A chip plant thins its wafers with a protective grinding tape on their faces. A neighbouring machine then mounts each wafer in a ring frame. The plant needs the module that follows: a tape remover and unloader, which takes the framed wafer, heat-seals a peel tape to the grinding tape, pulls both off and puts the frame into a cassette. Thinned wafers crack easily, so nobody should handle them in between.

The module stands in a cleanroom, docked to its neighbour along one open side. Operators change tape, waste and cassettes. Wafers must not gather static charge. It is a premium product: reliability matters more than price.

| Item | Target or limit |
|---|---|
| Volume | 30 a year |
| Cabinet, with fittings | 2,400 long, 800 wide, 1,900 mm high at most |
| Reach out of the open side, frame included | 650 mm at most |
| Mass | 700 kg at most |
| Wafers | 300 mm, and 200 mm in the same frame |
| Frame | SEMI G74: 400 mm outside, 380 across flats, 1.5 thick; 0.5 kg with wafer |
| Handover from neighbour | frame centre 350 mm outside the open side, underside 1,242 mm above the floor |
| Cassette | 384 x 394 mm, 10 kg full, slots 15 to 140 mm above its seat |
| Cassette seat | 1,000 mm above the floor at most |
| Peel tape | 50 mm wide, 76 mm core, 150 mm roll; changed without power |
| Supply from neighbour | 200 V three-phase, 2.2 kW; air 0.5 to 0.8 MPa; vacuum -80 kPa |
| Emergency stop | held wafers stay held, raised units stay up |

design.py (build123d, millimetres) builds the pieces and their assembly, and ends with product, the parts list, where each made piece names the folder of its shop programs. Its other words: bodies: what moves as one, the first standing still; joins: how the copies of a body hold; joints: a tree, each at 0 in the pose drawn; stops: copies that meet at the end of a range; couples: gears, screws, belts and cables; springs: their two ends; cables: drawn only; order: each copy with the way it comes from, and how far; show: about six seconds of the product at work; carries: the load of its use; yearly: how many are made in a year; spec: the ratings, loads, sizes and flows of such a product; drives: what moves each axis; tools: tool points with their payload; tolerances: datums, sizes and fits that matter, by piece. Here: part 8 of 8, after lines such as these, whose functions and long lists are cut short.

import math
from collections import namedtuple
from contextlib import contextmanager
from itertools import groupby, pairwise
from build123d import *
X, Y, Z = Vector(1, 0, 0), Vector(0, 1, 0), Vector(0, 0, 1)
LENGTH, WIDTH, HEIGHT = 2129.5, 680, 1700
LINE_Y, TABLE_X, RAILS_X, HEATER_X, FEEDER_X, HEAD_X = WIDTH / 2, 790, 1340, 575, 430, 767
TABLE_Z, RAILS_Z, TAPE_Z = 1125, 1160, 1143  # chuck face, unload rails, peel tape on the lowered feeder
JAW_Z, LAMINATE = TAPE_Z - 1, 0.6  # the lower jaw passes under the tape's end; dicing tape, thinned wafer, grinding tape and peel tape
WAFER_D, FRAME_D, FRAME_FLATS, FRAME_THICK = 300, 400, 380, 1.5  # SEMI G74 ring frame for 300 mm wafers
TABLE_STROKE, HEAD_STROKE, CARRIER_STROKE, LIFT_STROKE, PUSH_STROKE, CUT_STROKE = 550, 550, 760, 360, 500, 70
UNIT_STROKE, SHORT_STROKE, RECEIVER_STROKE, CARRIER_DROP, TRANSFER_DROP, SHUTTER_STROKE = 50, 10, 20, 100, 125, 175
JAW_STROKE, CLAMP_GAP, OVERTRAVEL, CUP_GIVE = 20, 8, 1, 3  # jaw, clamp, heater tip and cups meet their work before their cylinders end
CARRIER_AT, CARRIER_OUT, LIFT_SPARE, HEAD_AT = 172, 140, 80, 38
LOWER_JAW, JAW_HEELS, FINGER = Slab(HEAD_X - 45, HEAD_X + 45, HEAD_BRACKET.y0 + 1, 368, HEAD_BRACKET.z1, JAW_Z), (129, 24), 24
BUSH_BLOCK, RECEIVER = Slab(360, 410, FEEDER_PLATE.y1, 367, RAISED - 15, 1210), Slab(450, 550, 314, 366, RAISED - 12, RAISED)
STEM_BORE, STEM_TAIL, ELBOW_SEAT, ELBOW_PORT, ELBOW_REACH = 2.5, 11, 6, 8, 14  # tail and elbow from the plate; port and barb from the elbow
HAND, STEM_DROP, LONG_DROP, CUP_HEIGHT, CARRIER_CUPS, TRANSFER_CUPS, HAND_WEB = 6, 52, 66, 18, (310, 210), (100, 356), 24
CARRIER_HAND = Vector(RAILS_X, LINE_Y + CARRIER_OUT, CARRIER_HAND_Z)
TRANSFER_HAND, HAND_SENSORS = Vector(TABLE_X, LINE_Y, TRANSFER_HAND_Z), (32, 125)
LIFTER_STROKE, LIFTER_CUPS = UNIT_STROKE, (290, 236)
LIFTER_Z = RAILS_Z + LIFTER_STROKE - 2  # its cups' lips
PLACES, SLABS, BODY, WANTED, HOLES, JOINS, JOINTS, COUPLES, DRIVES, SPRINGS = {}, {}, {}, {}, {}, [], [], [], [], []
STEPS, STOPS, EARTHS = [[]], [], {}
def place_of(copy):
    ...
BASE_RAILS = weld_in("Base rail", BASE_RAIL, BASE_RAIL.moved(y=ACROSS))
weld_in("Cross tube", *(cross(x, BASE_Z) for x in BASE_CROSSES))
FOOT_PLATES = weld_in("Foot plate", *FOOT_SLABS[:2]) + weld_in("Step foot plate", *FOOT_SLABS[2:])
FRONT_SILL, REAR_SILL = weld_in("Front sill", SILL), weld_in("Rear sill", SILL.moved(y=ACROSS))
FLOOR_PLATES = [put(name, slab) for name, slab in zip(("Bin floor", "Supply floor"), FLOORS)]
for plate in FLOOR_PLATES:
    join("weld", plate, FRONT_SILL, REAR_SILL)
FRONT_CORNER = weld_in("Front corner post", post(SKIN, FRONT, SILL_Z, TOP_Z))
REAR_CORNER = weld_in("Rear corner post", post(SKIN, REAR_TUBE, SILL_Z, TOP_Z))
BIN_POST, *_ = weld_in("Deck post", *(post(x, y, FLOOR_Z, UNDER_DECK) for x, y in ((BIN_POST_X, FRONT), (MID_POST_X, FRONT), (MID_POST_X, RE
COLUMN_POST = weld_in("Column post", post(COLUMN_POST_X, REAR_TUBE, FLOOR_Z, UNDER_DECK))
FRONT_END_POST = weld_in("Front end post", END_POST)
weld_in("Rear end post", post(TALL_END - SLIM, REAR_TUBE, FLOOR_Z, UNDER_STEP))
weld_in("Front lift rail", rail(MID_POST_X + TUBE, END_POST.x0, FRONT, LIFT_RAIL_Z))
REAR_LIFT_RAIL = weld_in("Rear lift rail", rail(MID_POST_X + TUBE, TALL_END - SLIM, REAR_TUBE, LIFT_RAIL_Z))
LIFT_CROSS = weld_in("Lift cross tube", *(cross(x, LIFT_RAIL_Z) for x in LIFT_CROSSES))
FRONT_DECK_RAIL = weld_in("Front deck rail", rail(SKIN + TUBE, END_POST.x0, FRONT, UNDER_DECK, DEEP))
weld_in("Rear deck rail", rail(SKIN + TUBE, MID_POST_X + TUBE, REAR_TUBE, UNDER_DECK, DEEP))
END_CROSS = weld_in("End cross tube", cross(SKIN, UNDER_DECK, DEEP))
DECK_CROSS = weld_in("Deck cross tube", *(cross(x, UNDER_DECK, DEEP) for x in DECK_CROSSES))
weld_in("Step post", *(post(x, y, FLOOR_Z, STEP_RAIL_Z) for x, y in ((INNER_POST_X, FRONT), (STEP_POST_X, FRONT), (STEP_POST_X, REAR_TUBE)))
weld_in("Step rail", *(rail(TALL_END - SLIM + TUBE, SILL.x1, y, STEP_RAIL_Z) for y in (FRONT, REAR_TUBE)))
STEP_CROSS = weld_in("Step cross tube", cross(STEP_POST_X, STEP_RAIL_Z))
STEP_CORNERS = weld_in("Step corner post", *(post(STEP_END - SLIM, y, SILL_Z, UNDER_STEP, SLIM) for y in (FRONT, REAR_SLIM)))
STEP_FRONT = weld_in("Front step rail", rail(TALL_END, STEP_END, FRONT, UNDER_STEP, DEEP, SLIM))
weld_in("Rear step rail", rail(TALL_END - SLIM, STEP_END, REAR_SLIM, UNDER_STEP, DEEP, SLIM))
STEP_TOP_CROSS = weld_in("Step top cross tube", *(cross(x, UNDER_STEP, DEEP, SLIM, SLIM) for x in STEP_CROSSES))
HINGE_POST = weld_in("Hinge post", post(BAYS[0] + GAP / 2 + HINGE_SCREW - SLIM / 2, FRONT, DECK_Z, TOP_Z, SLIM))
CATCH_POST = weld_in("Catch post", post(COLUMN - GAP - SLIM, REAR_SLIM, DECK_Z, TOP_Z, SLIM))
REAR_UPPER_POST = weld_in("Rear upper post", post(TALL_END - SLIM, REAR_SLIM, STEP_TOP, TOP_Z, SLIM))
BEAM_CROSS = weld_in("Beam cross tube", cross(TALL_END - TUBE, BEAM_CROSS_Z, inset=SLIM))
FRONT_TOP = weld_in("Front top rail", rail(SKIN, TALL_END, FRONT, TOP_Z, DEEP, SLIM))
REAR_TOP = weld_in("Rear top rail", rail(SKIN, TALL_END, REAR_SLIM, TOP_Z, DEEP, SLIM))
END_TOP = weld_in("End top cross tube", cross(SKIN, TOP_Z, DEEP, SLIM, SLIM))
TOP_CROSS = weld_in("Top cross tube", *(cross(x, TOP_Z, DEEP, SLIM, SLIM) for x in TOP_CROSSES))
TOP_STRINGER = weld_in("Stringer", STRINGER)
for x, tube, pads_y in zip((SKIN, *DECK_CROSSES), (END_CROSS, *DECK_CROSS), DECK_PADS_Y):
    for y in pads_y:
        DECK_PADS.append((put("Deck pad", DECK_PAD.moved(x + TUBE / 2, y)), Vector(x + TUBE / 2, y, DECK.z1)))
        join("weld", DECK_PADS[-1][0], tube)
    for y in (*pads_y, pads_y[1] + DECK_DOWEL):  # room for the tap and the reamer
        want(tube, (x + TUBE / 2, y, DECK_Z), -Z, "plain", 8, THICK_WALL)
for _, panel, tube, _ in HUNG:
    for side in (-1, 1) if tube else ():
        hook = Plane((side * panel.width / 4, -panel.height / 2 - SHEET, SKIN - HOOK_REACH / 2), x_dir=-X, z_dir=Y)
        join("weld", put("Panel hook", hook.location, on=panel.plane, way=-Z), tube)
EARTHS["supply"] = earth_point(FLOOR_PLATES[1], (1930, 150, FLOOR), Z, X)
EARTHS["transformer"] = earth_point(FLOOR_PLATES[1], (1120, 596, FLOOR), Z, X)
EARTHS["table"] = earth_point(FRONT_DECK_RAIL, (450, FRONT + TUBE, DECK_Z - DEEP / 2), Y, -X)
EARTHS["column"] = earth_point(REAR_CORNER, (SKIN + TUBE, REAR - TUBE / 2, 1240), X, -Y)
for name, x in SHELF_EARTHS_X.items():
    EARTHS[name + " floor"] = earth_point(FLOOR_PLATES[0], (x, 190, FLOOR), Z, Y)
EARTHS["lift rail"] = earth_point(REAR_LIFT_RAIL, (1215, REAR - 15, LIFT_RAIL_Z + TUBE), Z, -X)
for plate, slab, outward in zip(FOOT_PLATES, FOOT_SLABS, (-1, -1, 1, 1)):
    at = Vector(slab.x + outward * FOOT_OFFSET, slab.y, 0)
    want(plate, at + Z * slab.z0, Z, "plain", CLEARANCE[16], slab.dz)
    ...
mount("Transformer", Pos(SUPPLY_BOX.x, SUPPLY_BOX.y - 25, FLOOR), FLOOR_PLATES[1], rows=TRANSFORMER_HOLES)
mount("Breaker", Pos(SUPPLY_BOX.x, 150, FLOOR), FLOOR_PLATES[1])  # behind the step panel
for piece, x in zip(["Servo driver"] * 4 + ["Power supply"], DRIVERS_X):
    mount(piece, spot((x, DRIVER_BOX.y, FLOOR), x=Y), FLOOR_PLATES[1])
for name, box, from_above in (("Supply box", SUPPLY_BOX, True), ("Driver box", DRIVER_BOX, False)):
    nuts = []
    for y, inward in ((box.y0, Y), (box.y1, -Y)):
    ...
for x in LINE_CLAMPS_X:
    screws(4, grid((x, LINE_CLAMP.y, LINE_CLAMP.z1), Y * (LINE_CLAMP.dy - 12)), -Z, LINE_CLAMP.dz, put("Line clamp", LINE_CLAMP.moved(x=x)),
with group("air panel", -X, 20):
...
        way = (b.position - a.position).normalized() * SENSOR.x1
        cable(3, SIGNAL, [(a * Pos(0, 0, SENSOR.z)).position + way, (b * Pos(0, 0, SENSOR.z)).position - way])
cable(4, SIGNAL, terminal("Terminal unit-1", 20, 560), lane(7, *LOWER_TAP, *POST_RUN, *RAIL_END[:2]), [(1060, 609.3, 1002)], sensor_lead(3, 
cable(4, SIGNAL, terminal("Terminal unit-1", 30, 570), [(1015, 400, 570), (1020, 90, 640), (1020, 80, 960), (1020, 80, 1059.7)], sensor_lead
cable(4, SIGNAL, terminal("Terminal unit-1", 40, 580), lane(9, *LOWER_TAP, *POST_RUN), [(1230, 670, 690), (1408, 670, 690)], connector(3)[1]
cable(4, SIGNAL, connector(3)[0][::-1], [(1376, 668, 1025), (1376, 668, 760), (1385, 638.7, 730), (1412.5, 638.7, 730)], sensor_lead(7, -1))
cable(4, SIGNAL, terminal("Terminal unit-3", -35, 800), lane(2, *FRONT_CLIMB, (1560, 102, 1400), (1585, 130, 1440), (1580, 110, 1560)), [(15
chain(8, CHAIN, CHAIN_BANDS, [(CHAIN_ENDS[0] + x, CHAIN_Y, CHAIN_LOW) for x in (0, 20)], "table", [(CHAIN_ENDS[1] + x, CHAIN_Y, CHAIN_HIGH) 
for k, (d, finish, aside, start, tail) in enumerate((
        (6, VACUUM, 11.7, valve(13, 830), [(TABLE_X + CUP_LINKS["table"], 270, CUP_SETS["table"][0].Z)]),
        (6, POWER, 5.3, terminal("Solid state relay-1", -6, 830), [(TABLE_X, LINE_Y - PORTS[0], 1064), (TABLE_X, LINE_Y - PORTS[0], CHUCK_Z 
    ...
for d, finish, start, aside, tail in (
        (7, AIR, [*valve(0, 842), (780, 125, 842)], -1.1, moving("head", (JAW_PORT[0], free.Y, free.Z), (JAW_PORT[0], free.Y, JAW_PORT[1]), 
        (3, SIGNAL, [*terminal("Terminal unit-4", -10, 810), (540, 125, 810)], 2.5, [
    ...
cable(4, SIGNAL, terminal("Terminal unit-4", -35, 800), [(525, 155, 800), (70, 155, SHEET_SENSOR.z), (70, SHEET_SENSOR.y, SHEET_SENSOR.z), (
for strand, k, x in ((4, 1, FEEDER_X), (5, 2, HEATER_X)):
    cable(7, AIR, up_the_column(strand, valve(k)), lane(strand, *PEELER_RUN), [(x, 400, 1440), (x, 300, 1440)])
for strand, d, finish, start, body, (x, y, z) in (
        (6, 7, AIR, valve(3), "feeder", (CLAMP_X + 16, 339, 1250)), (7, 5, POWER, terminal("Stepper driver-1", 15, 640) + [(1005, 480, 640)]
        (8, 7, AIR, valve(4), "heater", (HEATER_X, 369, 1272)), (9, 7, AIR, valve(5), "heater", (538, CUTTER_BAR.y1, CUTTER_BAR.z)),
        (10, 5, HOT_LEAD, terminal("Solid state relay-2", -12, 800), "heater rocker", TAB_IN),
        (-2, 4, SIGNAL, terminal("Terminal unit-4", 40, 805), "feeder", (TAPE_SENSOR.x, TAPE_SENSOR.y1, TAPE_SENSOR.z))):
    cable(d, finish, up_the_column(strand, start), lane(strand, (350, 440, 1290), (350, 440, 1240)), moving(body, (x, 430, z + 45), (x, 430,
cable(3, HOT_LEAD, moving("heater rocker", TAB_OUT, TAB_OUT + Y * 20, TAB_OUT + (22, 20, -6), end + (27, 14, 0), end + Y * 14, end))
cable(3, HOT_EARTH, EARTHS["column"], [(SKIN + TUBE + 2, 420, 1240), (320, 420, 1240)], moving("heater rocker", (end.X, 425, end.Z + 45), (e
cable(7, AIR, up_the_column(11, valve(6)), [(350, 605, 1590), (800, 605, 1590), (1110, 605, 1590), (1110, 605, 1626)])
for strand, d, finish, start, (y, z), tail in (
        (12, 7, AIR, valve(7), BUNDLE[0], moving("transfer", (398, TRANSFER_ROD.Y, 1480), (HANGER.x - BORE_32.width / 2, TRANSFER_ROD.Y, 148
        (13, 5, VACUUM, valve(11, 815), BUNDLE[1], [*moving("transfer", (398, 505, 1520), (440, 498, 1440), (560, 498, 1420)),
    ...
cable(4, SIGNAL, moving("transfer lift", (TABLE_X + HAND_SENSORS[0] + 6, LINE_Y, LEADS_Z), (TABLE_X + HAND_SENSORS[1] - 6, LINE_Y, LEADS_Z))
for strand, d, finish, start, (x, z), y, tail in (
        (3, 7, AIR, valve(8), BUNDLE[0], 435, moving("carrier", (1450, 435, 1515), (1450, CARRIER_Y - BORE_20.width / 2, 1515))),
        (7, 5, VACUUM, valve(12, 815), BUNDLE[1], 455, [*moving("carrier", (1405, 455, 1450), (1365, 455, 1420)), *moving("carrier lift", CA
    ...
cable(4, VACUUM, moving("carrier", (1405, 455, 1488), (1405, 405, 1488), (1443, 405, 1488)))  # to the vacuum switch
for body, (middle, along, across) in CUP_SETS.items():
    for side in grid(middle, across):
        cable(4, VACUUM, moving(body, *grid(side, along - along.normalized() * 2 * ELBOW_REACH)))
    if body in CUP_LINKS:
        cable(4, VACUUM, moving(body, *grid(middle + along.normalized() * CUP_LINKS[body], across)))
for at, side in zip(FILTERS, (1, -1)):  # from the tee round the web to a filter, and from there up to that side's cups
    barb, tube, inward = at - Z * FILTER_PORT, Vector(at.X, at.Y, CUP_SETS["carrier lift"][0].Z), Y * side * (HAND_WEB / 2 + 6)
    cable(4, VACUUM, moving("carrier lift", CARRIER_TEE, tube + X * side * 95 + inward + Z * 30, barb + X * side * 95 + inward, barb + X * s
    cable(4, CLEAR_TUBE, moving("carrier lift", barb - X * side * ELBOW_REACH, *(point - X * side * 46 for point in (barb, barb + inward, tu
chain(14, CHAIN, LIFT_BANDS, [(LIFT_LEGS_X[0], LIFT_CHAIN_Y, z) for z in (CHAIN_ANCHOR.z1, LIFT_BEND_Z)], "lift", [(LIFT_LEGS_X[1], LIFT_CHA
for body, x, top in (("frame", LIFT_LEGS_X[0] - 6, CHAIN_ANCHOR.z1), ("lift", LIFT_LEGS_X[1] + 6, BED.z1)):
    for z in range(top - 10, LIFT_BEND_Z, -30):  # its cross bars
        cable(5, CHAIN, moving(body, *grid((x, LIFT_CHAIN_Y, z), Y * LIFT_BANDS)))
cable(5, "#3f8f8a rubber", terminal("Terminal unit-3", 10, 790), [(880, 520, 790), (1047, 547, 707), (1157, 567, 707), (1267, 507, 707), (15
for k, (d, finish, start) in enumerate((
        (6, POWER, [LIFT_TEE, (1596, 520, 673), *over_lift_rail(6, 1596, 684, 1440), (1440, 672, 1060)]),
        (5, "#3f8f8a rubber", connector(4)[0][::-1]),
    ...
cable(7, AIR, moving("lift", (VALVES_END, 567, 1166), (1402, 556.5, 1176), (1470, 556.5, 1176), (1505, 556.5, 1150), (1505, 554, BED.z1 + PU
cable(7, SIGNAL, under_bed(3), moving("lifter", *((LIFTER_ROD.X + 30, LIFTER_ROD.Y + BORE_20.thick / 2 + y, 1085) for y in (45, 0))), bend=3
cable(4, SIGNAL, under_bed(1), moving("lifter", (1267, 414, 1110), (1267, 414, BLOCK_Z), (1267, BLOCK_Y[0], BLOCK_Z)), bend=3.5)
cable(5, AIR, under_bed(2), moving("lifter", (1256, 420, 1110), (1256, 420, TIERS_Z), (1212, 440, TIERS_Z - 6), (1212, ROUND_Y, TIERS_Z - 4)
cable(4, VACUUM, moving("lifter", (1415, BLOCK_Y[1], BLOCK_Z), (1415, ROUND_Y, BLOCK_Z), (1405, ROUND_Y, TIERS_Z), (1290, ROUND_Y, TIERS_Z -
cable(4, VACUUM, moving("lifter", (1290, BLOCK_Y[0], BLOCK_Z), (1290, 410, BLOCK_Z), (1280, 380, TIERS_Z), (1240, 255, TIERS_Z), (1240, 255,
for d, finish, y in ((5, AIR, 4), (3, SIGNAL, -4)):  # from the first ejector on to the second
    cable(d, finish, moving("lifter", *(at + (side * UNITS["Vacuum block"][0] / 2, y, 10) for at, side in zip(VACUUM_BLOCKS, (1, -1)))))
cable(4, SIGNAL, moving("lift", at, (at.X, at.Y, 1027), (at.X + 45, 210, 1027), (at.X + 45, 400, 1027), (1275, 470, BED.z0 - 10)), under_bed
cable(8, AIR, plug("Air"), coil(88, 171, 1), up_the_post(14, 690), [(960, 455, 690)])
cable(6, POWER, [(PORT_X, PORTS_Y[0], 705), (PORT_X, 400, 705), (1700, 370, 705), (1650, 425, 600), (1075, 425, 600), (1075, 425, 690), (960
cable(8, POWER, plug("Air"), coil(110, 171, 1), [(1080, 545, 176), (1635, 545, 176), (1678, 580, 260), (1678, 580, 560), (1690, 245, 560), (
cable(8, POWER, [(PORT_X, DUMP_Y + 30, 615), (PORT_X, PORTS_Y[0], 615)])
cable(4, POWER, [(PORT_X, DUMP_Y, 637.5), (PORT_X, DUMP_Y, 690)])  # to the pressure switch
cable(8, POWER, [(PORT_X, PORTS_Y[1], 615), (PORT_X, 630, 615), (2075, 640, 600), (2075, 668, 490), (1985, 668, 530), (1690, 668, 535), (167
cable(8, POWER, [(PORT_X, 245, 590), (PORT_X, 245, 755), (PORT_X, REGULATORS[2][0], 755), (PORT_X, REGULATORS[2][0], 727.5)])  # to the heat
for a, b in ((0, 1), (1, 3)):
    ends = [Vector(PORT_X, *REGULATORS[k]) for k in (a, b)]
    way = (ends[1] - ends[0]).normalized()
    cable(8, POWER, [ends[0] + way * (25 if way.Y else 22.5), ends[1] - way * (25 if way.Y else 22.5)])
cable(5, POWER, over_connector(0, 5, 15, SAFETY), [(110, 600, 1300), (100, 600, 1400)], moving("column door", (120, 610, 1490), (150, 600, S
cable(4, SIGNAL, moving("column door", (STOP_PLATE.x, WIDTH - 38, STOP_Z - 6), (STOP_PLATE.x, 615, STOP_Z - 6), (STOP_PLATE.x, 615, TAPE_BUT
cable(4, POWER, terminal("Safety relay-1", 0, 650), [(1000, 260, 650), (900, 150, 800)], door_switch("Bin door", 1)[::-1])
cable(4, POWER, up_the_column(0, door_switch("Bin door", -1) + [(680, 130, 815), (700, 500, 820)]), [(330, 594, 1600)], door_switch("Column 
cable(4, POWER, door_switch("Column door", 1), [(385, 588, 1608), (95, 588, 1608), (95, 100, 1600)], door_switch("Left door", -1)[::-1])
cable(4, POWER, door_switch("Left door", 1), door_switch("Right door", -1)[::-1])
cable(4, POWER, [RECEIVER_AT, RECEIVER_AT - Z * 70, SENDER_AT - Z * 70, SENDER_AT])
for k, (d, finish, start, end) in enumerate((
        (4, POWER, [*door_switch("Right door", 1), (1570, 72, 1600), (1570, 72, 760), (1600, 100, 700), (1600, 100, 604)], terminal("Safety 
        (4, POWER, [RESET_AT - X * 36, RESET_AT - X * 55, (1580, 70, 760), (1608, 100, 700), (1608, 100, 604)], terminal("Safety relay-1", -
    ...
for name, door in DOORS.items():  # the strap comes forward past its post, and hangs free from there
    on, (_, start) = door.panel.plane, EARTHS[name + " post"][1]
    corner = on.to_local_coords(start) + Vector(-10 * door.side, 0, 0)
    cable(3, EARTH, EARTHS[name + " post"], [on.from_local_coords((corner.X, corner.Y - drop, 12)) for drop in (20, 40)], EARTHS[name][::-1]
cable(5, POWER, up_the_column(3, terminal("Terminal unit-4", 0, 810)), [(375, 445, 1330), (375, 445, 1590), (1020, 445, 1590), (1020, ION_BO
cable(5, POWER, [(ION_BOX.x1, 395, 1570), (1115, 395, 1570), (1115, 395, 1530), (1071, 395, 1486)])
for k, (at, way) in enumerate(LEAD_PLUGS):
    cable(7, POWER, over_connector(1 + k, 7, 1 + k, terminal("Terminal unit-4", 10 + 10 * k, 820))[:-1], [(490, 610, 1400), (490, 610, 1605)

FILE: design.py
# The cycle: the table's middle while the tip welds 5 mm inside the wafer's edge; the head as it meets the receiving plate, and how far it pushes
WELD_AT, AT_RECEIVER, PUSHED_BACK = HEATER_X + 5 - WAFER_D / 2, HEAD_X - RECEIVER.x1 - FINGER / 2, RECEIVER_STROKE - 2

product = {
    "name": "Wafer mounter, tape remover and unloader module",
    "yearly": 30,

    "pieces": PIECES,
    "bodies": {body: [copy for copy in BODY if BODY[copy] == body] for body in dict.fromkeys(BODY.values())},
    "joins": JOINS,
    "joints": JOINTS,  # "after" gives the controller's interlocks; air cylinders stand only at their ends, or on their work
    "stops": STOPS,
    "couples": COUPLES,
    "drives": DRIVES,
    "springs": SPRINGS,
    "cables": CABLES,
    "order": STEPS[0],
    "tools": [
        {"on": "Carrier hand-1", "at": list(CARRIER_HAND - Z * STEM_DROP), "payload_kg": 0.5},
        {"on": "Transfer hand-1", "at": list(TRANSFER_HAND - Z * LONG_DROP), "payload_kg": 0.5},
        {"on": "Lifter plate-1", "at": [RAILS_X, LINE_Y, LIFTER_Z], "payload_kg": 0.5},
        {"on": "Chuck-1", "at": [TABLE_X, LINE_Y, TABLE_Z], "payload_kg": 0.5},
        {"on": "Unload rail-1", "at": [RAILS_X, LINE_Y, RAILS_Z], "payload_kg": 0.5},
    ],
    "tolerances": {"together": [["Motor plate", "Head base"], ["Motor plate", "Carrier base"]]},  # each motor plate is lined up with its screw, and the pin holes are then reamed through both
    "carries": [{"on": ["Cassette plate-1"], "newtons": 100}],
    "show": [
        {"move": {"carrier lift": -CARRIER_DROP}, "seconds": 0.3},
        {"move": {"carrier": CARRIER_STROKE - CARRIER_AT, "left door": 90, "right door": 90}, "seconds": 0.8},
        {"move": {"table": WELD_AT - TABLE_X, "feeder": UNIT_STROKE}, "seconds": 0.6},
        {"move": {"head": AT_RECEIVER}, "seconds": 0.4},
        {"move": {"head": AT_RECEIVER + PUSHED_BACK, "receiving plate": PUSHED_BACK}, "seconds": 0.1},
        {"move": {"jaw": SHORT_STROKE}, "seconds": 0.1},
        {"move": {"head": AT_RECEIVER, "receiving plate": 0}, "seconds": 0.1},
        {"move": {"head": 160 - HEAD_AT, "tension roller": 490, "guide roller": -590, "reel": 80}, "seconds": 0.3},
        {"move": {"heater": UNIT_STROKE}, "seconds": 0.3},
        {"move": {"heater tip": SHORT_STROKE - OVERTRAVEL - LAMINATE, "tape clamp": CLAMP_GAP}, "seconds": 0.2},
        {"move": {"cutter": CUT_STROKE}, "seconds": 0.2},
        {"move": {"heater": 0, "heater tip": 0}, "seconds": 0.2},
        {"move": {"feeder": 0, "cutter": 0}, "seconds": 0.2},
        {"move": {"head": HEAD_STROKE - HEAD_AT, "table": 0}, "seconds": 0.9},
        {"move": {"jaw": 0, "transfer lift": TRANSFER_DROP}, "seconds": 0.3},
        {"move": {"transfer lift": 0}, "seconds": 0.3},
        {"move": {"transfer": RAILS_X - TABLE_X, "lift": TABLE_Z - LIFTER_Z}, "seconds": 0.5},
        {"move": {"transfer lift": TRANSFER_DROP}, "seconds": 0.3},
        {"move": {"transfer lift": 0}, "seconds": 0.2},
        {"move": {"lifter": LIFTER_STROKE}, "seconds": 0.3},
        {"move": {"lift": -250}, "seconds": 0.4},
        {"move": {"shutter": SHUTTER_STROKE}, "seconds": 0.3},
        {"move": {"pusher": PUSH_STROKE}, "seconds": 0.5},
    ],
    "spec": {"grams": 600000, "size": [LENGTH, None, HEIGHT], "volts": 200, "watts": 2200, "hot": {"Cartridge heater-1": 200, "Heating mat-1": 80},
             "flows": [{"of": "air", "bar": 0.8, "bore": 2, "in": list(Plane(place_of("Cup stem-1")).from_local_coords(Z * (1 - STEM_DROP))), "out": list(Plane(place_of("Cup stem-1")).from_local_coords((ELBOW_REACH - 1, 0, HAND + ELBOW_SEAT + ELBOW_PORT)))}]},
}
